**Kick-off: small six-axis robot arm**

Technical colleges, test labs and small assembly shops ask us for a bench-top arm that loads gauges, sorts parts and tends small machines. They buy from our catalogue, install it themselves and have no robot technician. We expect to sell 500 a year.

What they need:

- Payload 2.5 kg with the tool flange facing down, 2 kg in any attitude.
- Reach 432 mm from the base's vertical axis to the wrist centre; the base turns at least 140° each way.
- At least 180°/s at the three main joints and 270°/s at the wrist joints. Repeatability ±0.03 mm.
- Mass 15 kg, so that one person can lift it on to a bench.
- Base and turntable within 200 x 280 mm of bench, plugs off.
- Nine signal wires and four 4 mm air lines for the user's gripper, from the base to the forearm. Nothing may hang outside the arm.
- If power fails, the arm holds its load. If the control fails at full speed, no joint may run on until it tears its wiring; renewing parts afterwards is acceptable.
- Dry rooms, 5 to 40 °C. No grease on the work.

It must fit:

- tool flange ISO 9409-1-31.5-4-M5;
- our bench plate: four M8 threads on a 138 mm square, and two 6 mm pins at (-73, 46) and (73, -41) mm from the centre, y forward;
- our controller, a separate cabinet with six 200 V amplifiers, for 320 W of rated motor power in all.

The arm without controller should cost us no more than 6,000 euros to build.

We have mills, lathes, saws, printers, sheet-metal equipment and an assembly room. Regular suppliers do casting, forging, extrusion, plastic and rubber moulding, heat treatment, plating, painting and circuit boards, and we buy drives and standard parts from catalogues.

---

**Half a metre of lever on 320 watts**

I start with the links. An upper arm of 210 mm, an elbow offset of 75 and a forearm of 210 give 210 + √(75² + 210²) = 433 mm to the wrist centre. The flange lies 70 mm further on. The offset leaves room for the forearm's roll drive above the elbow joint.

The worst static case is the arm stretched out level. I size it for 2.5 kg, although the brief asks for only 2 kg in that attitude. The payload gives 2.5 x 9.81 x 0.50 = 12 N m at the shoulder, J2. I estimate 9.5 kg of arm beyond J2 with its centre 0.23 m out, another 21 N m. J2 must therefore hold about 33 N m, and the elbow, J3, about 13.5.

The power limit makes this tight. I give 80 W each to J1 and J2, 50 W to J3 and J4, and 30 W to J5 and J6, which is exactly 320 W. An 80 W motor gives 0.26 N m. Straight into a 120:1 strain wave reducer, with 0.075 N m of drag and 87 % efficiency, that makes (0.26 - 0.075) x 120 x 0.87 = 19 N m, which is not enough. A 20:32 belt ahead of the reducer raises it to (0.26 x 1.6 - 0.075) x 120 x 0.87 = 35.6 N m, and I count on 35. The motor then turns at 6480 rpm for 202.5°/s, just under its 6500 limit. J3 works out the same way at 14 N m with an 80:1 unit.

J1 lifts nothing but must accelerate the arm. I estimate 1.3 kg m² stretched out with 2 kg. Its peak of 34 N m gives 26 rad/s², so it reaches 270°/s in about 0.2 s. J4 and J5 each hold about 2 N m, against 5.6 and 4.8 rated. J6 has 3.8 N m for off-centre grippers.

Strain wave units suit the repeatability because they have practically no backlash, and belt errors on their input side are divided by 50 to 120.

**Getting wires and air through the joints**

Nothing may hang outside, so the loom must pass through the joints. At J1 and J4 I use hollow reducers, with the loom in a guide tube on the axis that turns with the output. At J2 and J3 a hollow unit loses. Its two lip seals bring the drag to about 0.19 N m, and J2 would be left with (0.26 x 1.6 - 0.19) x 120 x 0.87 = 24 N m.

So the lower arm gets two cheeks. The left one carries the reducers. The right one runs on hollow pivots with a 29 mm bore, and the loom passes there. The second cheek also supports shoulder and elbow from both sides, which a single-sided arm would not.

A motor in line with J2 would add most of its 92 mm length to the left side of the arm. Instead both arm motors lie across the bridge between the cheeks, which stand 88 mm apart, and their belts run under the left cover.

J6 could have its motor in the forearm and a bevel pair through the wrist. A 30 W motor is only 76 mm long, so I put it in line behind the flange. The wrist's tail ends 50.7 mm behind the wrist centre, and the floor of the fork is 57 mm behind it. That saves the gears and their backlash.

At J1 the loom twists 160° over 325 mm of free length, about 490° per metre. That is a lot for one jacketed cable. I use loose, greased members, none thicker than the 4 mm air tubes, so that each twists by itself.

**Seven castings and eleven covers**

A solid block for the base would be 171 x 225 x 161 mm, or 17 kg of aluminium, for a link that should weigh little more than 4 kg with its drive. Die casting needs seven expensive dies, to be paid for by 500 arms a year. The cost limit therefore settles it: the seven structural pieces are sand castings in A356, with 1 to 2° of draft, 2 mm of stock on machined faces and walls of about 5 mm.

The eleven covers are 2 mm ABS mouldings. The shoulder, forearm and wrist covers each serve twice, so eight moulds are enough. Flat steel pieces are laser-cut, and round ones turned. J1 and J4 share one milled motor bracket.

**Joints that go together and stay put**

Each reducer output is centred by its pilot and clocked by one pin. At J1 to J5 the pin enters a radial slot, because a pilot and a pin in a round hole would both fix the radius, and might not go together. Friction carries the torque. At J2, six M5 screws at 9 kN give 6 x 9000 x 0.15 x 0.0135 = 109 N m, against a peak of 70. Steel rings under the J2 and J3 screw heads spare the aluminium.

The pivots opposite the J2, J3 and J5 reducers float 0.3 mm until their bearings have placed them. Only then are they screwed down, so two castings need not agree to hundredths.

**When the control fails**

J1 to J5 get polyurethane buffers just beyond their ranges. J6 has none, but the user's gripper lines pass it from the forearm, so what stops it before they tear has to be worked out. J1 strikes with the most energy: ½ x 1.3 x 4.71² = 14.4 J from the arm. Its block of 20 x 15 x 20 mm gets 2.4 J/cm³ from that, a squeeze of roughly a quarter. The rotor's energy and the push of a motor still driving come on top, and must be added at every stop. A hardened pin in the shoulder strikes the block through steel shoes, from either side. Every motor is bought with a 24 V brake and an absolute encoder. A cell in the base keeps the turn counts.

**Assembly and service**

The arm is built from the base up: J1 drive, shoulder, J2 unit, rear shoulder cover, lower arm, elbow, second cheek, then the J4 drive, forearm and wrist. The J6 drive is built on the bench and goes in from the front. Then the loom is threaded, plugged and tied on both sides of each joint it crosses, every link up to the wrist is earthed, and the other covers go on.

Motors slide in slots to tension their belts. The J1 and J4 belts encircle the loom, so it must be unplugged and drawn back to change them. Our customers have no robot technician, so we must still ask them who is to do it.

**Check against the brief**

The model that follows doesn't yet have the lighter castings, the stouter J2 lug, the steel rear cover and the J5 input seal called for below, and all four hold up its release.

- Payload: to be tested. With the load's centre at the flange, J2 holds about 33 of 35 N m and J3 13.5 of 14. That is too close on estimated masses and drags, which must be weighed and measured before release. I also have the controller reduce acceleration with load and reach.
- Reach: met, 433 mm. Base rotation: met, ±160°.
- Speed: the gearing allows 202.5°/s at the slowest main joint and 324°/s at the wrist; to be tested under load. Raising the level arm at 180°/s takes 33 x 3.14 = 104 W at the joint and, with the losses, about 150 W from J2's 80 W motor, which must first be shown to bear that overload.
- Repeatability: to be tested.
- Mass: missed. I estimate 15.8 kg plus 0.2 kg of wiring, a kilogram over. The castings must lose that kilogram through thinner walls; where they can spare it has to be worked out, and it may cost stiffness.
- Bench space: met, 176 x 250 mm with the turntable's pads and the connector's cap.
- Nine wires and four air lines inside: met. The loom's twisting life is to be tested.
- Holding at power failure: brakes on all axes; to be tested with load.
- Overrun: missed at J2, open at J6, to be tested at J1 and J3 to J5. In the worst blow the J2 lug comes to about its yield stress, so that stop must be inspected afterwards. With J1 near its middle, a J2 overrun to the rear can also break the rear cover, and so can one to the front with J1 near either end, where a wrist that is folded down reaches it long before J2 meets its stop. The lug must be made stouter, until the worst blow leaves it well short of yielding, and the rear cover must be of earthed steel instead of ABS, strong enough to keep the arm off the 3.6 V cell and 200 V wiring under it. Both have to be worked out; the lug may cost J2 some swing, and the steel adds to the weight that the castings must lose.
- Grease: seals or closed units at every joint but J5, whose input shaft must still get a seal; to be tested over the temperature range, with the grease on the loom.
- Rooms of 5 to 40 °C: not shown. The motors' heat under the covers at 40 °C and the reducers' drag at 5 °C have to be worked out.
- Tool flange: met, with the standard's four M5 on 31.5 mm, 40 mm outside, 20 mm recess and 5 mm pin hole. Bench plate: met. The holes are in the given places, and the one for the right-hand pin is a slot that points at the other. Two round holes would both fix the distance between the pins, and might not go on; the slot gives 0.5 mm either way.
- Controller: met, six 200 V motors, 320 W.
- Cost: not costed; the parts list has to be priced against the 6,000 euros. Sand castings, shared moulds and the common bracket serve it.

design.py (build123d, millimetres) builds the pieces and their assembly, and ends with product, the parts list, where each made piece names the folder of its shop programs. Its other words: bodies: what moves as one, the first standing still; joins: how the copies of a body hold; joints: a tree, each at 0 in the pose drawn; couples: gears, screws, belts and cables; order: each copy with the way it comes from, and how far; show: about six seconds of the product at work; stands: false if it is held, hung or bolted down; mounted: what a wall, door or bench holds; yearly: how many are made in a year; spec: the ratings, loads, sizes and flows of such a product; drives: what moves each axis; tools: tool points with their payload; harnesses: wires and cables with their ends, holds and runs, cut to length. Part 1 of 5:

FILE: design.py
"""Small six-axis robot arm: 2.5 kg payload, 432 reach, 16 kg that must come down to 15.

x runs along J2, y forward, z up. Base and shoulder are drawn about J1 on the floor, the lower arm about J2 with
its length along z, elbow and forearm about the J4 axis above J3, and the wrist about its centre.
"""

import math
from functools import cache
from typing import NamedTuple

from build123d import *


# ---------------------------------------------------------------- axes
SHOULDER_Z = 280
ARM_LENGTH = 210
ELBOW_OFFSET = 75
FOREARM_LENGTH = 210
FLANGE_Y = 70
LEAN = 43.5
J1_RANGE = J4_RANGE = (-160, 160)
J2_RANGE = (-120 - LEAN, 120 - LEAN)
J3_RANGE = (90 + LEAN - 160, 90 + LEAN - 19)
J5_RANGE = (-120, 120)
J6_RANGE = (-360, 360)

# ---------------------------------------------------------------- all castings and covers
DRAFT = 1
SLOPE = math.tan(math.radians(DRAFT))
STOCK = 2  # on cast faces that are machined
SKIN = 2  # wall of the moulded covers
SEAM = 0.3
LEAD_IN = 0.5
FIT = 0.02  # comes off a pilot or shaft that slides into an H7 bore
PRESS = 0.02  # comes off the seat of a bearing (N7) or an m6 dowel that is pressed in
CAST_GAP = 0.8  # between a cover and a face that stays as cast
WELL_D, WELL_BOSS_D = 7, 10.4  # sunk seat of a cover screw
PITCH = {2.5: 0.45, 3: 0.5, 4: 0.7, 5: 0.8, 8: 1.25, 12: 1, 14: 1}
CLEAR = {2.5: 2.9, 3: 3.4, 4: 4.5, 5: 5.5, 8: 9}

# ---------------------------------------------------------------- base
BASE_R, RIM_R, BASE_TOP = 80, 85.5, 155
FLARE = [(BASE_R, 110), (81.2, 127), (84.7, 143.5), (85.3, 145.7), (RIM_R, 148)]
FOOT_HALF, FOOT_CORNER, FOOT_EDGE = 80.3, 11, 1.5
FOOT_SEAT, FOOT_SEAT_D, FOOT_SEAT_H, FOOT_SEAT_PITCH = 13.5, 54, 8, 163  # faces for the foot bolts' ISO 7089 washers
FOOT_SLOPE = [(116, 14.5), (97, 16.7), (84, 20.2), (81.1, 22), (BASE_R, 25)]
FOOT_CREST = (76, 22.9)  # where the foot's slope runs on to, inside the barrel
FOOT_BOLTS, FOOT_PINS = 138, [(-73, 46), (73, -41)]  # four M8, and two Ø6 pins that fit one way round only
CHANNEL_W, CHANNEL_H = 70, 5.5
FOOT_PAD_W, FOOT_PAD_TOP, FOOT_PAD_BLEND = 76, 37, 4
BASE_WALL, DECK_UNDER, DECK_Z = 5, 142, 150
HATCH_R, HATCH_SEAT_D, HATCH_Z, FLOOR_Z = 65, 152, 8, 17  # opening in the underside
BOX_HALF, BOX_BACK, BOX_BOTTOM, BOX_LEDGE, BOX_TOP = 55.5, 140, 8.5, 97, 153.5
BOX_STEP = 87  # the rear cover starts this far behind J1
BOX_FRAME, BOX_WINDOW, LEDGE_HALF = 12, (92, 66), 38
HOOD_HALF, HOOD_BACK, HOOD_TOPS, HOOD_CROWN = 52.5, 141, (142, 149.5), 550
HOOD_LUG_Z = 139
PANEL, PANEL_Z, PANEL_T = (108, 88), 53, 3
BOTTOM_T = 1.5
SOCKET_AT, SOCKET_D, SOCKET_FLANGE, SOCKET_SCREWS, SOCKET_BODY_D = (22, 56.5), 45, 51, 40, 40
DSUB_AT, DSUB_FLANGE, DSUB_BODY, DSUB_SCREWS = (-25.5, 37), (31, 12.5), (19.3, 10.7), 25  # IEC 60807-3 shell size E
DSUB_NOSE, DSUB_CAP, DSUB_CAP_GRIP = (16.3, 7.9, 6), (17.5, 9.5, 6.6), 0.08
AIR_AT, AIR_PITCH = (-25.5, 65), 20
EARTH_AT = (-48, 24.5)
BOARD, BOARD_T, BOARD_Y = (96, 36), 1.6, -108
BOARD_TAB = (68, 11)  # reaches back between the rear cover's lugs
CELL_Y, CELL_PEGS, CELL_PEG_D, CELL_PINS = -10.5, 31.8, 3.8, 55.6  # holder of the C cell

# ---------------------------------------------------------------- shoulder
TABLE_Z = 156
TABLE_EDGE, TABLE_BLEND = [(RIM_R, 176), (69, 214)], 1.2
WING_RIDGE, WING_HOLLOW, WING_CROWN = (0, 199, 11), (197.2, 466, 320.5), 300
COLUMN_HALF, HEAD_R, NECK = 41.5, 55, (87.2, 221.3, 50.1)
COLUMN_FACE, COLUMN_EAVES = -41, (210, 30)  # the left face is milled down to a roof of this height and slope over the wing
APRON_Y = 74  # the shoulder covers end in a lip that follows the turntable
LUG_X, LUG_Z, LUG_SIZE, LUG_PITCH = 87, 182, (26, 11), 15
LEFT_WALL, MID_WEB, RIGHT_WALL = -36, (-9, 2), 33  # inner faces of the column
HUB_T, HUB_RECESS, HUB_BORE, WINDOW_TOP = 7, 2, 24, 244  # where a hollow reducer's output is bolted
APRON_SEAT, APRON_REST = 49.5, (39, 195)  # y of a cover's screw seat; y and z of the face that backs its foot
SHOULDER_BOND, SHOULDER_BOND_Y = (-3.5, 240), 28
SCREW_FLOORS = [(LEFT_WALL + 0.1, -6), (6, RIGHT_WALL + 3)]  # spans of the faces under the J1 screws

# ---------------------------------------------------------------- lower arm
ARM_TIP_R = 41
ARM_OUTLINE = [(0, 0, HEAD_R), (-946.5, 38, 1000), (0, ARM_LENGTH, ARM_TIP_R), (-1037, 95, -1000), (-49.5, 46, -12)]
LEFT_CHEEK = (-43, -58.5)
RIGHT_CHEEK, BRIDGE_SEAM = (45, 61.5), 21
CHEEK_WEB, CHEEK_RIM, CHEEK_PARTING = 5, 4, 3
BRIDGE_HEEL, BRIDGE_R = (-14, 83, 20), 24.5
TUNNEL_D, TUNNEL_CORE_D = 41, 38  # round each motor in the bridge, as milled and as cast
ARM_COVER_SCREWS = [(44, 34), (-35, 30), (36, 171), (-30.5, 171)]
ARM_COVER_SIDE = [(0, 0.2), (14, 4.4), (30, 12)]  # height, inset
ARM_COVER_TOP = [(-62, 25.5), (0, 27.7), (40, 25), (80, 20.3), (120, 16.6), (160, 14.4), (210, 13.2), (258, 12.4)]
ARM_COVER_CROWN, ARM_COVER_EDGE = 420, 3.5
CASE_X, CASE_SCREW_X, ARM_MOTOR_X = -36, -46.5, -53  # seats on the left cheek
INPUT_HUB_D, INPUT_LIP_D, INPUT_BEARING_X, SEAL_X = 32, 18, -57, -47
J2_BOSS_D, J3_BOSS_D, GUARD_ANGLES = 52, 76, (-38, 195)
PIVOT_D, PIVOT_BORE, PIVOT_FLANGE_D, PIVOT_PCD, PIVOT_REACH, PIVOT_T = 38, 29, 50, 44, 10.5, 2.5
PIVOT_ANGLES = (15, 45, 135, 165, 195, 225, 315, 345)
PIVOT_FLOAT = 0.3  # a pivot finds its place by its bearing, and is then screwed down
PIVOT_FACINGS = (PIVOT_FLANGE_D + 4, PIVOT_FLANGE_D + 1)  # milled under the J2 and J3 pivots; the second leaves a wall of 1.8 at the stop pin
DATUM_D, WRIST_DATUM_D = 12, 10  # bored with a reducer's seat; the idle bearing's seat is set out from it
TIE_PAD_X, TIE_PAD_Z = 57, 158
ARM_BOND, ARM_BOND_X = (27, 146), 57

# ---------------------------------------------------------------- elbow
BARREL_R, BARREL_X = 42, (-41.5, 39.5)
J4_SEAM, BULKHEAD_Y = 88, (44, 53)
MOUNT_SEAT = (-13.5, 35, 5)  # inner x, half height and corner of the face under the J4 motor's bracket
SHELL_CROWN = [(0, -64, 37, 43.2, 45.5), (30, -64, 35.8, 42, 44.3), (60, -64, 33, 39.2, 41.5)]  # x, nose centre and radius, heights
NOSE_Y = SHELL_CROWN[0][1] - SHELL_CROWN[0][2]
SHELL_BEVEL = [(36, -60.3, 41.4, 55.2, 58.9), (59, -62.3, 20, 23.6, 25.9)]
SHELL_SIDE, SIDE_CROWN = [(49, -105), (56.2, 0), (56.8, 100)], 190
SADDLE, SADDLE_HALF, SADDLE_TOP = [(-44, -40.5), (-20, -59), (36, -80), (80, -45.2)], 40.5, -35  # between barrel and shells
SCOOP = [(0, -ELBOW_OFFSET, 44.5), (-110, -88, 10), (130, -70, 10)]  # room for the cheeks
SHELL_SCREWS, SHELL_SEAT_X, SHELL_LUG_Y = [(70, 22), (70, -22)], 47, 76.5
LOOM_WINDOW = (-30, 4, -62)  # rear, front and sill of the opening from the J3 barrel upward
TAIL_AT, TAIL_HALF, TAIL_POST = (-83, 0), 9, 35
USER_PAD_Y, USER_PAD, USER_PAD_Z, USER_PITCH = 60, (50, 12), 46, 40
ELBOW_BOND, ELBOW_BOND_Z = (20, -38), -31

# ---------------------------------------------------------------- forearm and wrist
FOREARM_HALF, FORK_HALF, FORK_TIP_R, FOREARM_H = 47, 33.5, 42.5, 45.5
FOREARM_CROWN = [(0, 0), (25, 0.95), (FOREARM_HALF + STOCK, 2.7)]  # x, inset
FOREARM_COVER_H, FOREARM_BEVEL = 10, 55
CROTCH, CROTCH_RIM = [(141, 50), (153, 22)], 1.5
TINE_FLOOR, TINE_SEAT, FOREARM_WEB, J5_MOTOR_X, FOREARM_WALL = 40, 38.5, -30, -36.5, 4.5
FOREARM_SCREWS = [(95.5, 0), (187, 34), (187, -34)]
HUB_PADS, HUB_PAD_HALF = [(FOREARM_WEB, -12.5), (12.5, -FOREARM_WEB)], 23  # spans and half height of the milled faces under the J4 screws
OUTLETS, OUTLET_Z, OUTLET_UNDER = [(-10, 102.5 + 11 * k) for k in range(4)], 43.5, 37
PORT_HEX, PORT_H, PORT_THREAD = 8, 7.5, 4.5  # M5 female air ports
USER_SOCKET_AT, USER_SOCKET_Z = (-26, 112), 43.5
TINE_PAD, TINE_PAD_D = 44, 52  # carries the J5 pivot and stop pin
TINE_TIE = (44, 166)  # x and y of the tie plate
TINE_BOND, TINE_BOND_X = (165, 26), 45.5
WRIST_D, WRIST_HALF, WRIST_BOSS_D, WRIST_FACE, WRIST_BACK = 65, 32, 52, 37, -26
WRIST_TAIL = [(31.7, WRIST_BACK), (28.6, -38), (22.6, -47.8), (20.9, -49.2), (18.5, -49.8), (0, -50.7)]
WRIST_ROOM, WRIST_PILOT_D = (-18, 18, 42), 52  # left, right, height
WRIST_WEB, WRIST_PAD_D = 4.2, 26  # under the heads of the J5 output screws; the pad is its stock
WRIST_DUCT = (23, 12)  # right side and height of the loom's way beside the J6 motor
WRIST_NOTCH_X, WRIST_NOTCH_Y = 12, -27  # the spigot is cut away on the right for the cable tie, on the upper left for the earth screw
WRIST_SPIGOT_Y, WRIST_SCREW_Y, WRIST_SCREW_Z = -37, -32.5, 25.5
WRIST_PIVOT_D, WRIST_PIVOT_BORE, WRIST_PIVOT_FLANGE_D, WRIST_PIVOT_PCD = 33, 16, 48, 41  # the 6804 passes through the seat
WRIST_BOND = (-22, -32)
ADAPTER_T, ADAPTER_WALL, ADAPTER_SPIGOT = 5, 3, 3
RING_PCD, RING_T, RING_STEP_D, RING_KEEPERS = 59, 18, 52, (105, 225, 345)
FLANGE_D, FLANGE_T, FLANGE_PCD, FLANGE_RECESS = 40, 12, 31.5, (20, 6)  # ISO 9409-1-31.5-4-M5
FLANGE_SUNK, FLANGE_SCREW_PCD = 5, 27

# ---------------------------------------------------------------- drives
BELT_PITCH, BELT_W, BELT_BACK, CORD_DEPTH = 3, 6, 0.85, 0.38  # HTD 3M
GROOVE_D, GROOVE_SUNK, RELIEF_D, RELIEF_OUT = 2, 0.25, 3, 0.8  # HTD 3M groove and its eased tips as two circles
PULLEY_W, PULLEY_FLANGE, PULLEY_HUB = 8, 1, (12, 2.5)
PULLEYS = {20: (8, 21.5), 25: (6, 26.5), 32: (8, 33), 40: (25, 40.5), 48: (30, 48)}  # teeth: bore, flange
KEYED, KEY, KEY_LENGTH, KEY_SUNK, KEYWAY = 8, 2, 8, 1.2, 1  # every Ø8 shaft has DIN 6885 keys
BELT_HEIGHT, SHAFT_LENGTH, MOTOR_KEY, FLAT = 10.5, 15, 10, 0.5  # above a motor's face
PLATE_SLIDE, POST = 2, 20
MOUNT, MOUNT_H, MOUNT_GAP, MOUNT_SLOT = (30, 59), 21, 39, 5  # bracket of the J1 and J4 motors
BRACKET_T, BRACKET_W, BRACKET_FOOT, BRACKET_PITCH = 1.5, 7, (8, 22), 14
BRACKET_X, BRACKET_REACH, BRACKET_TIE = -17, 9.5, 14
TIES, TIE_PITCH, CROSSBAR = (9, 17), 8, (3.5, 12)
TUBE_GAP, TUBE_WALL, TUBE_FLANGE, TUBE_LENGTH = 0.2, 0.8, 2, 64.5
BELL_R, BELL_SOCKET = 2, 2.4
IDLE_BEARING, WRIST_BEARING = (35, 47, 7), (20, 32, 7)  # 6807, 6804
INPUT_BEARING, PILOT_BEARING, SHAFT_SEAL = (8, 22, 7), (5, 11, 5), (12, 22, 7)  # 608, 685, DIN 3760
CIRCLIP_D, CIRCLIP_T, CIRCLIP_BAND, CIRCLIP_LUG = 23, 1, 2.5, 4.2  # DIN 472 for a 22 bore
WAVE_HUB_D, WAVE_HUB, WAVE_KEY, WAVE_SCREW, PILOT_Z = 18, (-3, 11.5), 6, 8.5, 17  # above the face of the J2 and J3 units
CLAMP_RINGS, CLAMP_T = {"J2": (37.5, 16), "J3": (33, 13)}, 3  # steel under the heads of the output screws
CORD = 1.5  # O-rings
MOTOR_RING, MOTOR_GROOVE = (25, 1), (13.1, 1.5, 0.75)  # O-ring on the J6 motor's face; radius, width and depth of its groove
FLANGE_RING, FLANGE_GROOVE = (34, 1), (17.6, 1.5, 0.75)  # the same behind the tool flange, round the holes into the J6 grease room


class Motor(NamedTuple):
    """A round-frame servo motor; stator, brake and encoder are lengths behind its face; plate, hub and ear are sizes of its mounting."""
    d: float
    stator: float
    brake: float
    encoder: float
    shaft: float
    pilot: float
    pcd: float
    screw: float
    plate: float
    hub: float
    ear: float


class Reducer(NamedTuple):
    """A strain wave unit; heights run from its mounting face toward the output."""
    flange_d: float
    flange: tuple
    body_d: float
    body: float
    pilot_d: float
    pilot: float
    pcd: float
    screw: float
    cup_d: float
    out_d: float
    out: float
    out_pcd: float
    out_screw: float
    seal: float


class Stop(NamedTuple):
    """An end stop at radius r about its axis, which begins to bear lead degrees past a limit. buffer: width (or outside), height (or bore)
    and the length that is squeezed; pin and length: the hardened pin that strikes it; lane: the width of the groove that this runs in."""
    r: float
    lead: float
    buffer: tuple
    pin: float = 0
    length: float = 0
    lane: float = 0


# The buffers are polyurethane of 95 Shore A, with room to bulge; after an overrun at speed, a stop is inspected and its buffer renewed.
J1_STOP, J2_STOP = Stop(63, 1.5, (20, 15, 20), 10, 40, 12), Stop(46, 0.7, (11, 25, 13))
J3_STOP, J4_STOP, J5_STOP = Stop(32.3, 0.4, (9, 19, 9.5), 10, 35, 12), Stop(36.5, 1.2, (11, 6, 13), 6, 20), Stop(21, 0.5, (4.8, 10, 5.5), 5, 22, 6)
# J1: the shoulder's pin drives one of two steel shoes against a block, which lies in a pocket of the base under a strap
J1_BOSS_HALF, J1_BOSS_TOP, J1_POCKET_X, J1_POCKET_W, J1_POCKET_R = 27, 161, 60.5, 28, 3
J1_PIN_Z, J1_PIN_SEAT, J1_PIN_BOSS_D, SHOE_W, SHOE_T = 150.5, 167, 22, 22, 5
STRAP_R, STRAP_W, STRAP_T, STRAP_ANGLE = 52.5, 8, 2, 24
# J2: a lug on the left cheek, beside the reducer and its crossed rollers, meets a pad on either slope of an anvil in the column
J2_PAD_X, J2_PAD_SCREW, J2_PAD_FLOOR, J2_PAD_WELL, J2_LUG_R, J2_LUG_ANGLE = -23, (4, 0), 3, 6, 51.8, 21
J2_LUG_ROOT, J2_LUG_ROOT_X, ANVIL_Z, ANVIL_X, ANVIL_LEDGE = (-22, 22, 28, 62), -52, 226, -10, 4
# J3 and J5: the pin runs in a track, with a buffer at each end whose foot stands in a deeper seat
TRACK_GAP, BUFFER_FOOT, J3_WALL_X = 0.5, 2.5, 14
# J4: the forearm's pin drives a striker along a rod, against one of two tube springs
J4_PIN_Y, J4_ROD, J4_ROD_AT, J4_LUG_X, J4_LUG_T, J4_SLOT_Y, J4_SLOT_X = 80, (6, 55), (45.3, 81.5), 51, 6, 75, 30
STRIKER, STRIKER_R, STRIKER_BORE = [(32, 79.5), (40.3, 79.5), (40.3, 70), (50.3, 70), (50.3, 87.3), (32, 87.3)], 3, 6.2
MOTOR_80 = Motor(38, 52, 24, 16, 8, 18, 28, 3, 3, 17.5, 10)
MOTOR_50 = MOTOR_80._replace(stator=40)
MOTOR_30 = Motor(28, 40, 20, 16, 6, 13, 21, 2.5, 2, 15, 6.5)
SIZE_20 = Reducer(90, (0, 22), 90, 22, 54, 4, 82, 4, 51, 63, 37, 50, 4, 60)  # J1
HOLLOW = Reducer(80, (0, 22), 80, 22, 48, 4, 71, 4, 43, 63, 37, 50, 4, 53)  # J4
SIZE_17 = Reducer(79, (0, 10), 63, 26, 48, 3, 71, 4, 43, 38, 29, 27, 5, 53)  # J2
SIZE_14 = Reducer(73, (0, 10), 56, 24, 38, 3, 65, 4, 35, 31, 27, 23, 4, 46)  # J3
SIZE_11 = Reducer(56, (-3, 0), 40, 13, 0, 3, 49, 3, 28, 28, 16.5, 18, 3, 0)  # J5
WRIST_UNIT = Reducer(WRIST_D, (0, RING_T), WRIST_D, RING_T, 40, 1.5, RING_PCD, 2.5, 35, RING_STEP_D, 21, FLANGE_SCREW_PCD, 3, 46)
HOLLOW_SHAFTS, HOLLOW_BELT = {SIZE_20: (30, 21), HOLLOW: (25, 19)}, 19.5  # outside and bore
HOLLOW_SEALS = {SIZE_20: (30, 37, 4), HOLLOW: (25, 32, 4)}  # a lip seal at each end of the grease room
DOWEL, WRIST_DOWEL = (4, 12, 6), (3, 8, 2.8)  # they clock the outputs: diameter, length and what stands out
SLOT_PLAY, SLOT_SLIDE = 0.04, 0.5  # a dowel's slot is so much wider, ±0.02, and lets it shift so far each way
DIAMOND_D, DIAMOND_H, DIAMOND_LAND, DIAMOND_FLANK = 2.96, 3.5, 0.8, 30  # head of the pin that clocks the tool flange


# ================================================================ places
def polar(r, angle, about=(0, 0)):
    return about[0] + r * math.cos(math.radians(angle)), about[1] + r * math.sin(math.radians(angle))


def bolt_circle(d, count, start=0, about=(0, 0)):
    return [polar(d / 2, start + 360 * k / count, about) for k in range(count)]


def corners(w, h, about=(0, 0)):
    return [(about[0] + i * w / 2, about[1] + j * h / 2) for i in (-1, 1) for j in (-1, 1)]


def pair(x, y):
    return [(-x, y), (x, y)]


def moved(plane, by):
    return Plane(plane.location * by)


class Belt(NamedTuple):
    """The plane lies in the belt's middle at the driven pulley, x toward the motor and z along the motor's shaft."""
    plane: Plane
    span: float
    motor_teeth: int
    driven_teeth: int
    length: int
    ears: list

    @property
    def motor(self):
        return moved(self.plane, Pos(self.span, 0, -BELT_HEIGHT))

    @property
    def driven(self):
        return moved(self.plane, Rot(0, 180, 0))


LEFT, RIGHT, BACK, FRONT, DOWN, UP = (-1, 0, 0), (1, 0, 0), (0, -1, 0), (0, 1, 0), (0, 0, -1), (0, 0, 1)
PLAN, SIDE, REAR, FORE = Plane.XY, Plane.YZ, Plane.XZ, Plane((0, 0, 0), LEFT, FRONT)
CENTRE = [(0, 0)]
J2_AT, J3_ON_ARM, J3_AT, J5_AT = (0, SHOULDER_Z), (0, ARM_LENGTH), (0, -ELBOW_OFFSET), (FOREARM_LENGTH, 0)

FLOOR = Location()
ARM = Pos(0, 0, SHOULDER_Z) * Rot(LEAN, 0, 0)
UPPER = ARM * Pos(0, 0, ARM_LENGTH) * Rot(-LEAN, 0, 0) * Pos(0, 0, ELBOW_OFFSET)
WRIST = UPPER * Pos(0, FOREARM_LENGTH, 0)

ARM_EARS, MOUNT_SCREWS = pair(31, 0), corners(13, 49, (2.5, 0))
J1_BELT = Belt(Plane((0, 0, DECK_Z - HOLLOW_BELT), LEFT, UP), 36.5, 20, 48, 180, MOUNT_SCREWS)
J2_BELT = Belt(Plane((ARM_MOTOR_X - BELT_HEIGHT, 0, 0), (0, *polar(1, 80)), LEFT), 91.3, 20, 32, 261, ARM_EARS)
J3_BELT = Belt(Plane((ARM_MOTOR_X - BELT_HEIGHT, *J3_ON_ARM), (0, *polar(1, 262.5)), LEFT), 92.8, 20, 32, 264, ARM_EARS)
J4_BELT = Belt(FORE.offset(BULKHEAD_Y[1] - HOLLOW_BELT), 30, 20, 40, 153, MOUNT_SCREWS)
J5_BELT = Belt(Plane((J5_MOTOR_X - BELT_HEIGHT, *J5_AT), (0, *polar(1, 193)), LEFT), 81, 25, 25, 237, [(23, 0), (-5, 22)])

J2_UNIT = J2_BELT.driven.offset(CASE_X - ARM_MOTOR_X + BELT_HEIGHT)
J3_UNIT = J3_BELT.driven.offset(CASE_X - ARM_MOTOR_X + BELT_HEIGHT)
J4_UNIT = J4_BELT.plane.offset(HOLLOW_BELT)
J5_UNIT = J5_BELT.driven.offset(-TINE_SEAT - J5_MOTOR_X + BELT_HEIGHT)
J6_MOTOR = FORE.offset(WRIST_FACE)
J6_UNIT = J6_MOTOR.offset(ADAPTER_T)
J1_HUB, J4_HUB = PLAN.offset(DECK_Z + HOLLOW.out), moved(J4_UNIT.offset(HOLLOW.out), Rot(0, 0, 180))
J2_OUT_X, J3_OUT_X, J5_OUT_X = CASE_X + SIZE_17.out, CASE_X + SIZE_14.out, SIZE_11.out - TINE_SEAT
CIRCLIP_X = INPUT_BEARING_X + INPUT_BEARING[2]
ARM_MOTORS = [(belt.motor.origin.Y, belt.motor.origin.Z) for belt in (J2_BELT, J3_BELT)]
BRIDGE_OUTLINE = [BRIDGE_HEEL, *[(*at, BRIDGE_R) for at in ARM_MOTORS]]
ARM_UNITS = [(J2_UNIT, SIZE_17), (J3_UNIT, SIZE_14)]
ARM_PIVOTS = [((0, 0), COLUMN_HALF + PIVOT_REACH), (J3_ON_ARM, BARREL_X[1] + PIVOT_REACH)]
PIVOT_SCREWS, WRIST_PIVOT_SCREWS = [polar(PIVOT_PCD / 2, a) for a in PIVOT_ANGLES], bolt_circle(WRIST_PIVOT_PCD, 4, 45)
J1_STOP_AT, J3_STOP_AT, J4_STOP_AT, J5_STOP_AT = (-J1_STOP.r, 0), (0, ARM_LENGTH - J3_STOP.r), (J4_STOP.r, 0), polar(J5_STOP.r, 0, J5_AT)
J3_PIN_X, J5_PIN_X = BARREL_X[1] - J3_STOP.buffer[1], WRIST_HALF - J5_STOP.buffer[1]
J1_POCKET = Plane((J1_POCKET_X, 0, J1_BOSS_TOP - J1_STOP.buffer[1]))
STRAP_SCREWS = [polar(STRAP_R, s * STRAP_ANGLE) for s in (-1, 1)]


def struck_half(stop, limit):
    """Half the length of what the pin of J1 or J4 meets from both sides."""
    return round(stop.r * math.sin(math.radians(limit + stop.lead)) - stop.pin / 2, 1)


def pad_middles(about, turn):
    """The middle planes of the J2 pads, so far round from the top on either side; x is outward, z toward the lug."""
    return [Plane((J2_PAD_X, *polar(J2_STOP.r, a, about)), (0, *polar(1, a)), (0, *polar(1, a + 90 * s))) for s in (-1, 1) for a in [90 - s * turn]]


def side_view(plane, x, z):
    return tuple(plane.from_local_coords((x, 0, z)))[1:]


J1_POCKET_HALF, STRIKER_HALF = struck_half(J1_STOP, J1_RANGE[1]), struck_half(J4_STOP, J4_RANGE[1])
J4_SLOT_HALF = STRIKER_HALF + J4_STOP.buffer[2]
J2_LUG_X = J2_PAD_X + J2_STOP.buffer[1] / 2
LUG_FACES = [plane.offset(J2_STOP.buffer[2] / 2) for plane in pad_middles((0, 0), J2_LUG_ANGLE)]
ANVILS = [plane.offset(-J2_STOP.buffer[2] / 2) for plane in pad_middles(J2_AT, J2_RANGE[1] + LEAN + J2_STOP.lead + J2_LUG_ANGLE)]
J2_PADS = [Plane(seat.origin, LEFT, seat.z_dir) for seat in ANVILS]

J5_PLATE = [(0, 0, MOTOR_30.hub), *[(*ear, MOTOR_30.ear) for ear in J5_BELT.ears]]
HUB_SCREWS = [polar(HOLLOW.out_pcd / 2, a) for a in (0, 45, 135, 180, 225, 315)]
OUTPUT_DOWELS = {**{r: bolt_circle(r.out_pcd, 1, 90) for r in (*HOLLOW_SHAFTS, SIZE_17, SIZE_14)},
                 SIZE_11: [polar(10.5, 30)], WRIST_UNIT: bolt_circle(FLANGE_SCREW_PCD, 1, 180)}
BRACKET_HOLES = [(0, -BRACKET_PITCH / 2), (0, BRACKET_PITCH / 2)]
BRIDGE_SCREWS, BRIDGE_DOWELS = [(-21, 76), (13.8, 116)], [(-5, 71), (-27, 92)]
PANEL_SCREWS = corners(100, 75, (0, 52.5))
SOCKET_HOLES = corners(SOCKET_SCREWS, SOCKET_SCREWS, SOCKET_AT)
DSUB_HOLES = bolt_circle(DSUB_SCREWS, 2, 0, DSUB_AT)
AIR_PORTS = corners(AIR_PITCH, AIR_PITCH, AIR_AT)
BOTTOM_SCREWS = corners(56, 129)
HOOD_BACK_SCREWS, HOOD_TOP_SCREWS = pair(44.5, 102), pair(44, -95)
BOARD_HOLES = corners(87, 16, (0, -5))
BASE_BONDS = [(-32, -94), (30, -105)]
BOARD_SEAT = Plane((0, BOARD_Y, BOX_LEDGE))
BASE_TIE = Plane((45, -32, DECK_UNDER - TAIL_POST), FRONT, DOWN)
ARM_TIE = Plane((TIE_PAD_X, 0, TIE_PAD_Z), DOWN, RIGHT)
SHOULDER_TIE = moved(J1_HUB, Pos(BRACKET_X, 0, HUB_T))
ELBOW_TIE = Plane((27, 19, -31), BACK, UP)
FOREARM_TIE = Plane((FOREARM_WEB + POST, 104, 2), FRONT, RIGHT)
FORK_TIE = Plane((*TINE_TIE, 0), BACK, RIGHT)


# ================================================================ holes
class Holes(NamedTuple):
    """Like holes. kind: drill, tap, ream, mill (flat bottom) or seat (bored, with a lead-in); or one slot, between the two points of at.
    out points out of their mouths."""
    kind: str
    d: float
    depth: float
    at: list
    out: Vector


def holes(kind, d, plane, spots, mouth, bottom):
    """Holes at spots of a plane, between two heights above it."""
    out = plane.z_dir * math.copysign(1, mouth - bottom)
    return Holes(kind, d, abs(mouth - bottom), [plane.from_local_coords((*s, mouth)) for s in spots], out)


def pilot_hole(h):
    """Diameter and full depth of the drill that goes before a tap or a reamer."""
    if h.kind == "tap":
        return h.d - PITCH[h.d], h.depth + 2 * PITCH[h.d]
    return (round(h.d - 0.2, 1), h.depth + 0.7) if h.kind == "ream" else (h.d, h.depth)


def drill_point(d):
    return d / 2 * math.tan(math.radians(20))


def motor_screws(motor):
    return bolt_circle(motor.pcd, 4, 45)


def dowel_slot(seat, spot, depth, centre=(0, 0), d=DOWEL[0]):
    """The slot for a dowel that only clocks: it points at the pilot or the round dowel that centres the piece."""
    angle = math.degrees(math.atan2(spot[1] - centre[1], spot[0] - centre[0]))
    return holes("slot", d + SLOT_PLAY, seat, bolt_circle(2 * SLOT_SLIDE, 2, angle, spot), 0, depth)


def hub_holes(hub, bore_to):
    """Where shoulder and forearm are bolted to the output of a hollow reducer."""
    return [holes("seat", HOLLOW.out_d, hub, CENTRE, -HUB_RECESS, 0),
            holes("mill", HUB_BORE, hub, CENTRE, 0, bore_to),
            holes("drill", CLEAR[4], hub, HUB_SCREWS, 0, HUB_T + 3),
            dowel_slot(hub, OUTPUT_DOWELS[HOLLOW][0], HUB_T + 0.5)]


def web_holes(r, at):
    """The dowel's slot and the datum bore in the web that the J2 or J3 output is bolted to."""
    seat = moved(SIDE, Pos(*at, CASE_X + r.out))
    return [dowel_slot(seat, OUTPUT_DOWELS[r][0], HUB_T + 0.5), holes("ream", DATUM_D, seat, CENTRE, 0, HUB_T + 4)]


FOOT_HOLES = [holes("drill", CLEAR[8], PLAN, corners(FOOT_BOLTS, FOOT_BOLTS), -2 * STOCK, 19)]

BASE_HOLES = [
    holes("mill", HATCH_SEAT_D, PLAN, CENTRE, 0, HATCH_Z),
    holes("tap", 4, PLAN, BOTTOM_SCREWS, HATCH_Z, FLOOR_Z + 2),
    holes("ream", 6, PLAN, FOOT_PINS[:1], 0, 8),
    dowel_slot(PLAN, FOOT_PINS[1], 8, FOOT_PINS[0], 6),
    holes("tap", 3, BASE_TIE, BRACKET_HOLES, DECK_UNDER - DECK_Z - TAIL_POST, 1.5 - TAIL_POST),
    holes("tap", 4, PLAN, BASE_BONDS, BOX_BOTTOM, FLOOR_Z + 1.5),
    holes("mill", SIZE_20.flange_d + 6, PLAN, CENTRE, J1_BOSS_TOP, DECK_Z),
    holes("seat", SIZE_20.pilot_d, PLAN, CENTRE, DECK_Z, DECK_UNDER - 2),
    holes("tap", 4, PLAN, bolt_circle(SIZE_20.pcd, 6), DECK_Z, DECK_UNDER - 1.5),
    holes("tap", 4, J1_BELT.motor, MOUNT_SCREWS, BELT_HEIGHT + HOLLOW_BELT, MOUNT_H - 1.5),
    holes("tap", 3, PLAN, STRAP_SCREWS, J1_BOSS_TOP, J1_BOSS_TOP - 7),
    holes("tap", 3, PLAN, HOOD_TOP_SCREWS, HOOD_LUG_Z, HOOD_LUG_Z - 7)]

BOX_HOLES = [
    holes("tap", 3, BOARD_SEAT, BOARD_HOLES, 0, -10.5),
    holes("tap", 3, REAR, PANEL_SCREWS, BOX_BACK, BOX_BACK - 7),
    holes("tap", 4, REAR, [EARTH_AT], BOX_BACK, BOX_BACK - BOX_FRAME - 1.5),
    holes("tap", 3, REAR, HOOD_BACK_SCREWS, BOX_BACK, BOX_BACK - 8)]

SHOULDER_HOLES = [
    holes("mill", 76, J1_HUB, CENTRE, -HUB_RECESS - 2 * STOCK, -HUB_RECESS),
    *hub_holes(J1_HUB, WINDOW_TOP - J1_HUB.origin.Z),
    holes("tap", 3, SHOULDER_TIE, BRACKET_HOLES, -HUB_T, 3),
    holes("mill", J1_PIN_BOSS_D + 4, PLAN, [J1_STOP_AT], J1_PIN_SEAT - STOCK, J1_PIN_SEAT),
    holes("ream", J1_STOP.pin - PRESS, PLAN, [J1_STOP_AT], J1_PIN_SEAT, J1_PIN_Z + J1_STOP.length + 1),
    holes("mill", SIZE_17.flange_d + 3, SIDE, [J2_AT], -COLUMN_HALF, ANVIL_X),
    holes("seat", SIZE_17.out_d, SIDE, [J2_AT], MID_WEB[0], J2_OUT_X),
    *web_holes(SIZE_17, J2_AT),
    holes("mill", 80, SIDE, [J2_AT], COLUMN_HALF + STOCK + 1, COLUMN_HALF),
    holes("seat", IDLE_BEARING[1] - PRESS, SIDE, [J2_AT], COLUMN_HALF, COLUMN_HALF - IDLE_BEARING[2]),
    holes("mill", IDLE_BEARING[1] - 4, SIDE, [J2_AT], COLUMN_HALF - IDLE_BEARING[2], RIGHT_WALL - 1),
    holes("mill", CLAMP_RINGS["J2"][0] + 1, SIDE, [J2_AT], MID_WEB[1] + 4, J2_OUT_X + HUB_T),
    holes("drill", CLEAR[5], SIDE, bolt_circle(SIZE_17.out_pcd, 6, 0, J2_AT), J2_OUT_X + HUB_T, MID_WEB[0] - 1),
    *[holes("tap", 4, SIDE, pair(LUG_PITCH / 2, LUG_Z), s * LUG_X, s * (LUG_X - 10)) for s in (-1, 1)],
    *[holes("mill", 20, REAR, [J2_AT], s * HEAD_R, s * APRON_SEAT) for s in (-1, 1)],
    *[holes("mill", 10, REAR, [(0, APRON_REST[1])], s * (APRON_REST[0] + 9), s * APRON_REST[0]) for s in (-1, 1)],
    holes("mill", 20, REAR, [SHOULDER_BOND], -HEAD_R + 10, -SHOULDER_BOND_Y),
    holes("tap", 4, REAR, [SHOULDER_BOND], -SHOULDER_BOND_Y, 9 - SHOULDER_BOND_Y),
    *[holes("tap", 4, REAR, [J2_AT], s * APRON_SEAT, s * (APRON_SEAT - 10)) for s in (-1, 1)]]

# the pads' threads, and the driver's way through the anvil to the screws of the J1 output and of the cable bracket
ANVIL_HOLES = [
    *[holes("tap", 3, seat, [J2_PAD_SCREW], 0, -6.5) for seat in J2_PADS],
    holes("drill", 7.5, PLAN, [at for at in HUB_SCREWS if at[0] < 0], WINDOW_TOP + STOCK, ANVIL_Z - STOCK),
    holes("drill", 6.5, PLAN, [(BRACKET_X, y) for _, y in BRACKET_HOLES], WINDOW_TOP + STOCK, ANVIL_Z - STOCK)]

LOWER_ARM_HOLES = [
    holes("mill", SIZE_17.flange_d + 2, J2_UNIT, CENTRE, J2_LUG_X - CASE_X, STOCK),
    *[h for unit, r in ARM_UNITS for h in (
        holes("mill", r.flange_d + 2, unit, CENTRE, STOCK, 0),
        holes("seat", r.pilot_d, unit, CENTRE, 0, -r.pilot - 0.5),
        holes("seat", INPUT_BEARING[1], unit, CENTRE, -r.pilot - 0.5, INPUT_BEARING_X - CASE_X),
        holes("drill", INPUT_LIP_D, unit, CENTRE, LEFT_CHEEK[1] - CASE_X, STOCK + 1),
        holes("mill", 8, unit, bolt_circle(r.pcd, 6, 30), CASE_SCREW_X - CASE_X - 12, CASE_SCREW_X - CASE_X),
        holes("drill", CLEAR[4], unit, bolt_circle(r.pcd, 6, 30), CASE_SCREW_X - CASE_X, STOCK + 1))],
    *[h for belt in (J2_BELT, J3_BELT) for h in (
        holes("mill", 2 * (MOTOR_80.ear + PLATE_SLIDE), belt.motor, belt.ears, STOCK, 0),
        holes("tap", 3, belt.motor, belt.ears, 0, -7.5))],
    holes("mill", TUNNEL_D, SIDE, ARM_MOTORS, LEFT_CHEEK[0] - CHEEK_WEB - STOCK, BRIDGE_SEAM + 0.5),
    holes("tap", 3, SIDE, ARM_COVER_SCREWS, LEFT_CHEEK[1], LEFT_CHEEK[1] + 7),
    holes("tap", 5, SIDE, BRIDGE_SCREWS, BRIDGE_SEAM, BRIDGE_SEAM - 14),
    holes("ream", 4 - PRESS, SIDE, BRIDGE_DOWELS, BRIDGE_SEAM, BRIDGE_SEAM - 7)]

SECOND_CHEEK_HOLES = [
    *[h for (at, seat), facing in zip(ARM_PIVOTS, PIVOT_FACINGS) for h in (
        holes("mill", facing, SIDE, [at], seat + 3 * STOCK, seat),
        holes("seat", PIVOT_D + 2 * PIVOT_FLOAT, SIDE, [at], seat, seat - PIVOT_REACH - STOCK),
        holes("tap", 3, moved(SIDE, Pos(*at)), PIVOT_SCREWS, seat, seat - 6.5))],
    holes("mill", TUNNEL_D, SIDE, ARM_MOTORS, RIGHT_CHEEK[0] + CHEEK_WEB + STOCK, BRIDGE_SEAM - 0.5),
    holes("mill", 16, SIDE, [ARM_BOND], ARM_BOND_X + STOCK, ARM_BOND_X),
    holes("tap", 4, SIDE, [ARM_BOND], ARM_BOND_X, ARM_BOND_X - 9),
    holes("mill", 28, ARM_TIE, CENTRE, STOCK, 0),
    holes("tap", 3, ARM_TIE, BRACKET_HOLES, 0, -7.5),
    holes("mill", 13, SIDE, BRIDGE_SCREWS, RIGHT_CHEEK[1], RIGHT_CHEEK[0] + CHEEK_WEB - 1),
    holes("drill", CLEAR[5], SIDE, BRIDGE_SCREWS, RIGHT_CHEEK[0] + CHEEK_WEB - 1, BRIDGE_SEAM - STOCK - 1),
    holes("tap", 3, SIDE, ARM_COVER_SCREWS, RIGHT_CHEEK[1], RIGHT_CHEEK[1] - 7),
    *[holes("mill", d + 2, SIDE, [at], seat - PIVOT_REACH + 0.5 - STOCK, seat - PIVOT_REACH + 0.5)
      for (at, seat), d in zip(ARM_PIVOTS, (J2_BOSS_D, J3_BOSS_D))],
    holes("mill", J3_STOP.pin + 10, SIDE, [J3_STOP_AT], BARREL_X[1] + TRACK_GAP - STOCK, BARREL_X[1] + TRACK_GAP),
    holes("ream", J3_STOP.pin - PRESS, SIDE, [J3_STOP_AT], BARREL_X[1] + TRACK_GAP, J3_PIN_X + J3_STOP.length + 1),
    holes("ream", 4, SIDE, BRIDGE_DOWELS[:1], BRIDGE_SEAM, BRIDGE_SEAM + 6),
    dowel_slot(SIDE.offset(BRIDGE_SEAM), BRIDGE_DOWELS[1], 6.5, BRIDGE_DOWELS[0])]

ELBOW_HOLES = [
    *[holes("mill", 2 * BARREL_R + 2, SIDE, [J3_AT], x + math.copysign(STOCK, x), x) for x in BARREL_X],
    holes("mill", SIZE_14.flange_d + 2, SIDE, [J3_AT], BARREL_X[0], CASE_X + SIZE_14.flange[1] + 1),
    holes("mill", SIZE_14.body_d + 4, SIDE, [J3_AT], J3_OUT_X - HUB_RECESS - STOCK, J3_OUT_X - HUB_RECESS),
    holes("seat", SIZE_14.out_d, SIDE, [J3_AT], J3_OUT_X - HUB_RECESS, J3_OUT_X),
    *web_holes(SIZE_14, J3_AT),
    holes("seat", IDLE_BEARING[1] - PRESS, SIDE, [J3_AT], BARREL_X[1], BARREL_X[1] - IDLE_BEARING[2]),
    holes("mill", CLAMP_RINGS["J3"][0] + 1, SIDE, [J3_AT], 1, J3_OUT_X + HUB_T),
    holes("drill", CLEAR[4], SIDE, bolt_circle(SIZE_14.out_pcd, 6, 0, J3_AT), J3_OUT_X, 1),
    *[h for s in (-1, 1) for h in (
        holes("tap", 3, SIDE, SHELL_SCREWS, s * SHELL_SEAT_X, s * (SHELL_SEAT_X - 7)),
        holes("mill", 16, SIDE, [TAIL_AT], s * (TAIL_HALF + STOCK), s * TAIL_HALF),
        holes("tap", 3, SIDE, [TAIL_AT], s * TAIL_HALF, s * (TAIL_HALF - 7)))],
    holes("mill", 16, PLAN, [ELBOW_BOND], ELBOW_BOND_Z + STOCK, ELBOW_BOND_Z),
    holes("ream", J4_ROD[0] - PRESS, PLAN, [J4_ROD_AT], J4_SLOT_HALF + J4_LUG_T + 0.5, -J4_SLOT_HALF - J4_LUG_T - 1),
    holes("mill", 28, ELBOW_TIE, CENTRE, STOCK, 0),
    holes("tap", 3, ELBOW_TIE, BRACKET_HOLES, 0, -6),
    holes("mill", HOLLOW.flange_d + 2, J4_UNIT, CENTRE, J4_SEAM - BULKHEAD_Y[1], 0),
    holes("seat", HOLLOW.pilot_d, J4_UNIT, CENTRE, 0, -11),
    holes("tap", 4, J4_UNIT, bolt_circle(HOLLOW.pcd, 6), 0, -12),
    holes("tap", 4, PLAN, pair(USER_PITCH / 2, USER_PAD_Y), USER_PAD_Z, USER_PAD_Z - 13)]

ELBOW_TAPS = [holes("tap", 4, J4_BELT.motor, MOUNT_SCREWS, MOUNT_H, MOUNT_H + 10.5),
              holes("tap", 4, PLAN, [ELBOW_BOND], ELBOW_BOND_Z, ELBOW_BOND_Z - 9)]

FOREARM_HOLES = [
    *hub_holes(J4_HUB, HUB_T + 1),
    holes("ream", J4_STOP.pin - PRESS, FORE, [J4_STOP_AT], J4_SEAM, J4_PIN_Y + J4_STOP.length + 2),  # vents into the hole of a cover screw
    holes("tap", 3, FOREARM_TIE, BRACKET_HOLES, -TINE_FLOOR - FOREARM_WEB - POST, 1.5 - POST),
    holes("drill", 7.5, J4_HUB, HUB_SCREWS, CROTCH[1][0] - J4_HUB.origin.Y, CROTCH[1][0] - J4_HUB.origin.Y - 9),
    holes("mill", SIZE_11.flange_d + 2, SIDE, [J5_AT], -TINE_FLOOR - 1, -TINE_SEAT),
    holes("seat", SIZE_11.body_d, SIDE, [J5_AT], -TINE_SEAT, 1 - FORK_HALF),
    holes("tap", 3, J5_UNIT, bolt_circle(SIZE_11.pcd, 6), 0, 6.5),
    holes("mill", MOTOR_30.d + 3, J5_BELT.motor, CENTRE, 4, -7.5),
    holes("tap", 3, J5_BELT.motor, J5_BELT.ears, 0, -8),
    holes("mill", TINE_PAD_D + 2, SIDE, [J5_AT], TINE_PAD + STOCK, TINE_PAD),
    holes("seat", WRIST_PIVOT_D + 2 * PIVOT_FLOAT, SIDE, [J5_AT], TINE_PAD, FORK_HALF - 1),
    holes("tap", 3, moved(SIDE, Pos(*J5_AT)), WRIST_PIVOT_SCREWS, TINE_PAD, TINE_PAD - 6.5),
    holes("ream", J5_STOP.pin - PRESS, SIDE, [J5_STOP_AT], TINE_PAD, FORK_HALF - 1),
    holes("mill", 16, SIDE, [TINE_BOND], TINE_BOND_X + STOCK, TINE_BOND_X),
    holes("tap", 4, SIDE, [TINE_BOND], TINE_BOND_X, TINE_BOND_X - 9),
    holes("mill", 28, FORK_TIE, CENTRE, STOCK, 0),
    holes("tap", 3, FORK_TIE, BRACKET_HOLES, 0, -5.5),
    *[holes("tap", 3, SIDE, FOREARM_SCREWS, s * FOREARM_HALF, s * (FOREARM_HALF - 7)) for s in (-1, 1)],
    holes("mill", 12, PLAN, OUTLETS, FOREARM_H + 1, OUTLET_Z),
    holes("drill", CLEAR[5], PLAN, OUTLETS, OUTLET_Z, OUTLET_UNDER - 1),
    holes("mill", 22, PLAN, [USER_SOCKET_AT], FOREARM_H + 1, USER_SOCKET_Z),
    holes("tap", 12, PLAN, [USER_SOCKET_AT], USER_SOCKET_Z, USER_SOCKET_Z - 11)]

WRIST_HOLES = [
    holes("seat", WRIST_PILOT_D, J6_MOTOR, CENTRE, 0, -ADAPTER_SPIGOT - 0.5),
    holes("tap", 2.5, J6_MOTOR, bolt_circle(RING_PCD, 12), 0, -8),
    holes("mill", SIZE_11.body_d + 2, SIDE, CENTRE, -WRIST_HALF, J5_OUT_X - 2.5),
    holes("seat", SIZE_11.out_d, SIDE, CENTRE, J5_OUT_X - 2.5, J5_OUT_X),
    holes("drill", CLEAR[3], SIDE, bolt_circle(SIZE_11.out_pcd, 6), J5_OUT_X, WRIST_ROOM[0] + 2),
    dowel_slot(SIDE.offset(J5_OUT_X), OUTPUT_DOWELS[SIZE_11][0], WRIST_ROOM[0] + 1 - J5_OUT_X, d=WRIST_DOWEL[0]),
    holes("ream", WRIST_DATUM_D, SIDE, CENTRE, J5_OUT_X, J5_OUT_X + WRIST_WEB + 2 * STOCK),
    holes("tap", 3, PLAN, [WRIST_BOND], 0, -6.5),
    holes("seat", WRIST_BEARING[1] - PRESS, SIDE, CENTRE, WRIST_HALF, WRIST_HALF - WRIST_BEARING[2]),
    holes("mill", WRIST_BEARING[1] - 4, SIDE, CENTRE, WRIST_HALF - WRIST_BEARING[2], J5_OUT_X + WRIST_WEB),
    *[h for s in (-1, 1) for h in (
        holes("mill", 12, PLAN, [(0, WRIST_SCREW_Y)], s * (WRIST_SCREW_Z + 4), s * WRIST_SCREW_Z),
        holes("tap", 3, PLAN, [(0, WRIST_SCREW_Y)], s * WRIST_SCREW_Z, s * (WRIST_SCREW_Z - 6)))]]

ADAPTER_HOLES = [
    holes("drill", CLEAR[2.5], PLAN, bolt_circle(RING_PCD, 12), ADAPTER_T, -0.5),
    holes("drill", CLEAR[2.5], PLAN, bolt_circle(MOTOR_30.pcd, 4, 45), ADAPTER_WALL, -0.5),
    holes("tap", 2.5, PLAN, [polar(RING_PCD / 2, a) for a in RING_KEEPERS], ADAPTER_T, -1)]

FLANGE_HOLES = [
    holes("tap", 5, PLAN, bolt_circle(FLANGE_PCD, 4, 45), FLANGE_T, FLANGE_T - 8),
    holes("ream", 5, PLAN, bolt_circle(FLANGE_PCD, 1), FLANGE_T, FLANGE_T - 7),
    holes("ream", WRIST_DOWEL[0] - PRESS, PLAN, OUTPUT_DOWELS[WRIST_UNIT], 0, WRIST_DOWEL[1] - WRIST_DOWEL[2]),
    holes("tap", 3, PLAN, bolt_circle(FLANGE_SCREW_PCD, 4, 22.5), 0, 8)]

MOUNT_HOLES = [holes("seat", MOTOR_80.pilot, PLAN, CENTRE, 0, MOTOR_80.plate + 0.5),
               holes("drill", CLEAR[3], PLAN, motor_screws(MOTOR_80), 0, MOTOR_80.plate + 0.5)]

STRIKER_HOLES = [holes("drill", STRIKER_BORE, PLAN, [J4_ROD_AT], STRIKER_HALF, -STRIKER_HALF - 0.5)]

PANEL_HOLES = [holes("tap", 3, PLAN, SOCKET_HOLES + DSUB_HOLES, PANEL_T, -1)]


# ================================================================ sketches and features that many pieces share
def wrap_arcs(circles, inset=0):
    """Start, middle and end of each arc of a taut band, anticlockwise round circles (x, y, r); a negative r is a hollow."""
    rounds = [(x, y, r - inset) for x, y, r in circles]
    normals = [math.degrees(math.atan2(v - y, u - x) - math.acos((r - s) / math.hypot(u - x, v - y)))
               for (x, y, r), (u, v, s) in zip(rounds, rounds[1:] + rounds[:1])]
    arcs = []
    for k, (x, y, r) in enumerate(rounds):
        sweep = (normals[k] - normals[k - 1]) % 360 - 360 * (r < 0)
        arcs.append([polar(r, normals[k - 1] + f * sweep, (x, y)) for f in (0, 0.5, 1)])
    return arcs


def wrap(circles, inset=0):
    arcs = wrap_arcs(circles, inset)
    with BuildSketch() as outline:
        with BuildLine():
            for arc, following in zip(arcs, arcs[1:] + arcs[:1]):
                ThreePointArc(*arc)
                Line(arc[2], following[0])
        make_face()
    return outline.sketch


def discs(d, *spots):
    with BuildSketch() as outline:
        with Locations(*spots or CENTRE):
            Circle(d / 2)
    return outline.sketch


def figure(points, radius=0):
    with BuildSketch() as outline:
        Polygon(*points, align=None)
        if radius:
            fillet(outline.vertices(), radius)
    return outline.sketch


def oblong(x0, x1, y0, y1, radius=0):
    return figure([(x0, y0), (x1, y0), (x1, y1), (x0, y1)], radius)


def prism(outline, plane, start, end, taper=0):
    """The outline extruded between two heights above a plane; with taper it narrows toward the end."""
    with BuildPart() as body:
        extrude(outline, abs(end - start), dir=UP, taper=taper)
    return plane.offset(start) * (body.part if end > start else body.part.mirror(Plane.XY))


def parted(outline, plane, low, high, parting=0, taper=DRAFT):
    """The outline extruded both ways from a parting, with draft."""
    with BuildPart() as body:
        add([prism(outline, plane, parting, end, taper) for end in (low, high)])
    return body.part


def turned(profile, plane=PLAN, about=(0, 0)):
    """A profile of (radius, height) revolved about the normal of a plane."""
    with BuildPart() as body:
        with BuildSketch(Plane.XZ):
            Polygon(*profile, align=None)
        revolve(axis=Axis.Z)
    return plane * Pos(*about) * body.part


def rod(d, start, end, plane=PLAN, about=(0, 0), bore=0):
    return turned([(bore / 2, start), (d / 2, start), (d / 2, end), (bore / 2, end)], plane, about)


def hole_form(h):
    r = h.d / 2
    if h.kind == "mill":
        return rod(h.d, -h.depth, 0.5)
    if h.kind == "seat":
        return turned([(0, 0.1), (r + LEAD_IN + 0.1, 0.1), (r, -LEAD_IN), (r, -h.depth), (0, -h.depth)])
    d, depth = pilot_hole(h)
    step = [(d / 2, -h.depth), (d / 2, -depth)] if depth > h.depth else []
    return turned([(0, 0), (r, 0), (r, -h.depth), *step, (0, -depth - drill_point(d))])


def slot_form(h):
    a, b = h.at
    mouth, ends = Plane(a, b - a, h.out), [(x, 0, h.d / 2) for x in (0, (b - a).length)]
    with BuildPart() as slot:
        add(prism(wrap(ends), mouth, 0, -h.depth))
        add(prism(wrap(ends, -LEAD_IN - 0.1), mouth, 0.1, -LEAD_IN, 45))
    return slot.part


def sink(table):
    """Cuts a table of holes into the piece that is being built."""
    for h in table:
        if h.kind == "slot":
            add(slot_form(h), mode=Mode.SUBTRACT, clean=False)
        else:
            form = hole_form(h)
            add([Plane(p, z_dir=h.out) * form for p in h.at], mode=Mode.SUBTRACT, clean=False)


def flare(d, start, end):
    """Profile of a pin or boss that widens from start to end by its draft."""
    return [(d / 2, start), (d / 2 + abs(end - start) * SLOPE, end), (0, end)]


def wells(plane, spots, seat, top, d=WELL_D, screw=3):
    """Sunk screw seats of a cover, whose bosses stand on the height seat."""
    profile = [(0, seat - 0.5), (CLEAR[screw] / 2, seat - 0.5), (CLEAR[screw] / 2, seat + SKIN), *flare(d, seat + SKIN, top)]
    return [turned(profile, plane, s) for s in spots]


def well_bosses(plane, spots, seat, top, d=WELL_BOSS_D):
    return [turned([(0, seat), *flare(d, seat, top)], plane, s) for s in spots]


class Track(NamedTuple):
    """The arc in a right-hand face that a stop pin runs in; start and end are the angles of the pin at the limits."""
    stop: Stop
    about: tuple
    x: float
    start: float
    end: float

    @property
    def floor(self):
        return self.x - self.stop.buffer[1] - TRACK_GAP

    def angles(self, further=0):
        """The angles of the pin where it begins to bear, or of what lies a chord further on."""
        beyond = self.stop.lead + 2 * math.degrees(math.asin(further / 2 / self.stop.r))
        return self.start - beyond, self.end + beyond

    @property
    def ends(self):
        return [polar(self.stop.r, a, self.about) for a in self.angles(buffer_span(self.stop))]

    @property
    def seats(self):
        """Where the buffers stand, with x toward the pin."""
        pins = [polar(self.stop.r, a, self.about) for a in self.angles()]
        return [Plane((self.floor, y, z), (0, u - y, v - z), RIGHT) for (y, z), (u, v) in zip(self.ends, pins)]


def buffer_span(stop):
    """From the centre of a track's end to that of the pin, when this meets the buffer."""
    return stop.buffer[2] + (stop.pin - stop.lane) / 2


J3_TRACK = Track(J3_STOP, J3_AT, BARREL_X[1], 270 + LEAN - J3_RANGE[1], 270 + LEAN - J3_RANGE[0])
J5_TRACK = Track(J5_STOP, (0, 0), WRIST_HALF, *J5_RANGE)


def arc_slot(about, r, start, end, width):
    with BuildSketch() as outline:
        with BuildLine(mode=Mode.PRIVATE):
            path = CenterArc(about, r, start, end - start)
        SlotArc(path.edge(), width)
    return outline.sketch


def track_form(t):
    with BuildPart() as groove:
        add(prism(arc_slot(t.about, t.stop.r, *t.angles(buffer_span(t.stop)), t.stop.lane), SIDE, t.floor, t.x + 1))
        add(prism(discs(t.stop.lane, *t.ends), SIDE, t.floor - BUFFER_FOOT, t.floor))
    return groove.part


# ================================================================ base
@cache
def base_form():
    """The outside of the casting, parted at x = 0."""
    with BuildSketch() as footprint:
        Polygon((0, -FOOT_HALF - 0.6), (FOOT_HALF, 0.6 - FOOT_HALF), (FOOT_HALF, FOOT_HALF - 0.6), (0, FOOT_HALF + 0.6),
                (-FOOT_HALF, FOOT_HALF - 0.6), (-FOOT_HALF, 0.6 - FOOT_HALF), align=None)
        fillet(footprint.vertices(), FOOT_CORNER)
    with BuildPart() as foot:
        with BuildSketch(Plane.XZ):
            with BuildLine():
                Polyline(FOOT_CREST, (0, FOOT_CREST[1]), (0, -6), (FOOT_SLOPE[0][0], -6), FOOT_SLOPE[0])
                ThreePointArc(*FOOT_SLOPE[:2], FOOT_CREST)
            make_face()
        revolve(axis=Axis.Z)
        add(prism(footprint.sketch, PLAN, -7, FOOT_PAD_TOP), mode=Mode.INTERSECT)
        fillet(foot.edges(Select.NEW).filter_by(lambda e: min(v.Z for v in e.vertices()) > FOOT_SEAT), FOOT_EDGE)
    with BuildPart() as form:
        with BuildSketch(Plane.YZ):
            with BuildLine():
                Polyline(FLARE[-1], (RIM_R, J1_BOSS_TOP + 6), (0, J1_BOSS_TOP + 6), (0, FOOT_SEAT), (FOOT_SLOPE[1][0] + 2, FOOT_SEAT), FOOT_SLOPE[2])
                ThreePointArc(*FOOT_SLOPE[2:])
                Line(FOOT_SLOPE[-1], FLARE[0])
                ThreePointArc(*FLARE[:3])
                ThreePointArc(*FLARE[2:])
            make_face()
        revolve(axis=Axis.Z)
        with BuildSketch():
            Circle(2 * FOOT_HALF)
            add(footprint.sketch, mode=Mode.SUBTRACT)
        extrude(amount=FOOT_PAD_TOP, mode=Mode.SUBTRACT)
        add(foot.part)
        # reference pads on both sides of the foot
        pad = oblong(-FOOT_PAD_W / 2, FOOT_PAD_W / 2, -20, FOOT_PAD_TOP, 11)
        pads = parted(pad, SIDE, -FOOT_HALF, FOOT_HALF)
        add(pads.fillet(2, pads.edges().filter_by(lambda e: abs(e.center().X) > FOOT_HALF - 1)))
        with BuildPart(mode=Mode.PRIVATE) as blends:
            add([rod(2 * BASE_R - 0.4, -40, 2 * FOOT_PAD_TOP, moved(PLAN, Rot(0, 0, 90))), parted(offset(pad, -0.2, mode=Mode.PRIVATE), SIDE, -100, 100)])
            fillet(blends.edges().filter_by(lambda e: all(abs(math.hypot(*tuple(e @ t)[:2]) - BASE_R) < 1 for t in (0, 0.5, 1)) and not e.is_closed), FOOT_PAD_BLEND)
            Box(2 * FOOT_HALF - 4.2, 2 * FOOT_HALF, 3 * FOOT_PAD_TOP, mode=Mode.INTERSECT)
        add(blends.part)
        # rear box
        box = parted(oblong(-BOX_BACK - STOCK - 1, -30, BOX_BOTTOM, BOX_TOP), SIDE, -BOX_HALF, BOX_HALF)
        box = box.fillet(11, box.edges().filter_by(lambda e: abs(e.center().X) > BOX_HALF - 1 and e.center().Z > BOX_TOP - 3))
        add(box.fillet(2, box.edges().filter_by(lambda e: abs(e.center().X) > BOX_HALF - 1 and e.center().Z < BOX_BOTTOM + 3)))
        # blends between box and barrel
        blend_x, blend_y = BOX_HALF + 6, -math.sqrt((BASE_R + 6) ** 2 - (BOX_HALF + 6) ** 2)
        with BuildSketch(PLAN.offset(FOOT_SEAT)):
            for s in (-1, 1):
                add(figure([(s * blend_x, blend_y), (s * (BOX_HALF - 2), blend_y), (s * blend_x * 0.9, blend_y * 0.9)]))
            add(discs(11.9, *pair(blend_x, blend_y)), mode=Mode.SUBTRACT)
        extrude(amount=FLARE[2][1] - FOOT_SEAT - 3, dir=UP)
        add(parted(oblong(-160, 100, -STOCK - 1.5, J1_BOSS_TOP + STOCK + 1.5), SIDE, -100, 100), mode=Mode.INTERSECT)
    return form.part


def mount_pads(more):
    """The two pads under the deck that the J1 motor's bracket stands on."""
    with BuildSketch() as outline:
        with GridLocations(0, (MOUNT[1] + MOUNT_GAP) / 2, 1, 2):
            RectangleRounded(MOUNT[0] + 4 + more, (MOUNT[1] - MOUNT_GAP) / 2 + 3 + more, 3)
    return outline.sketch
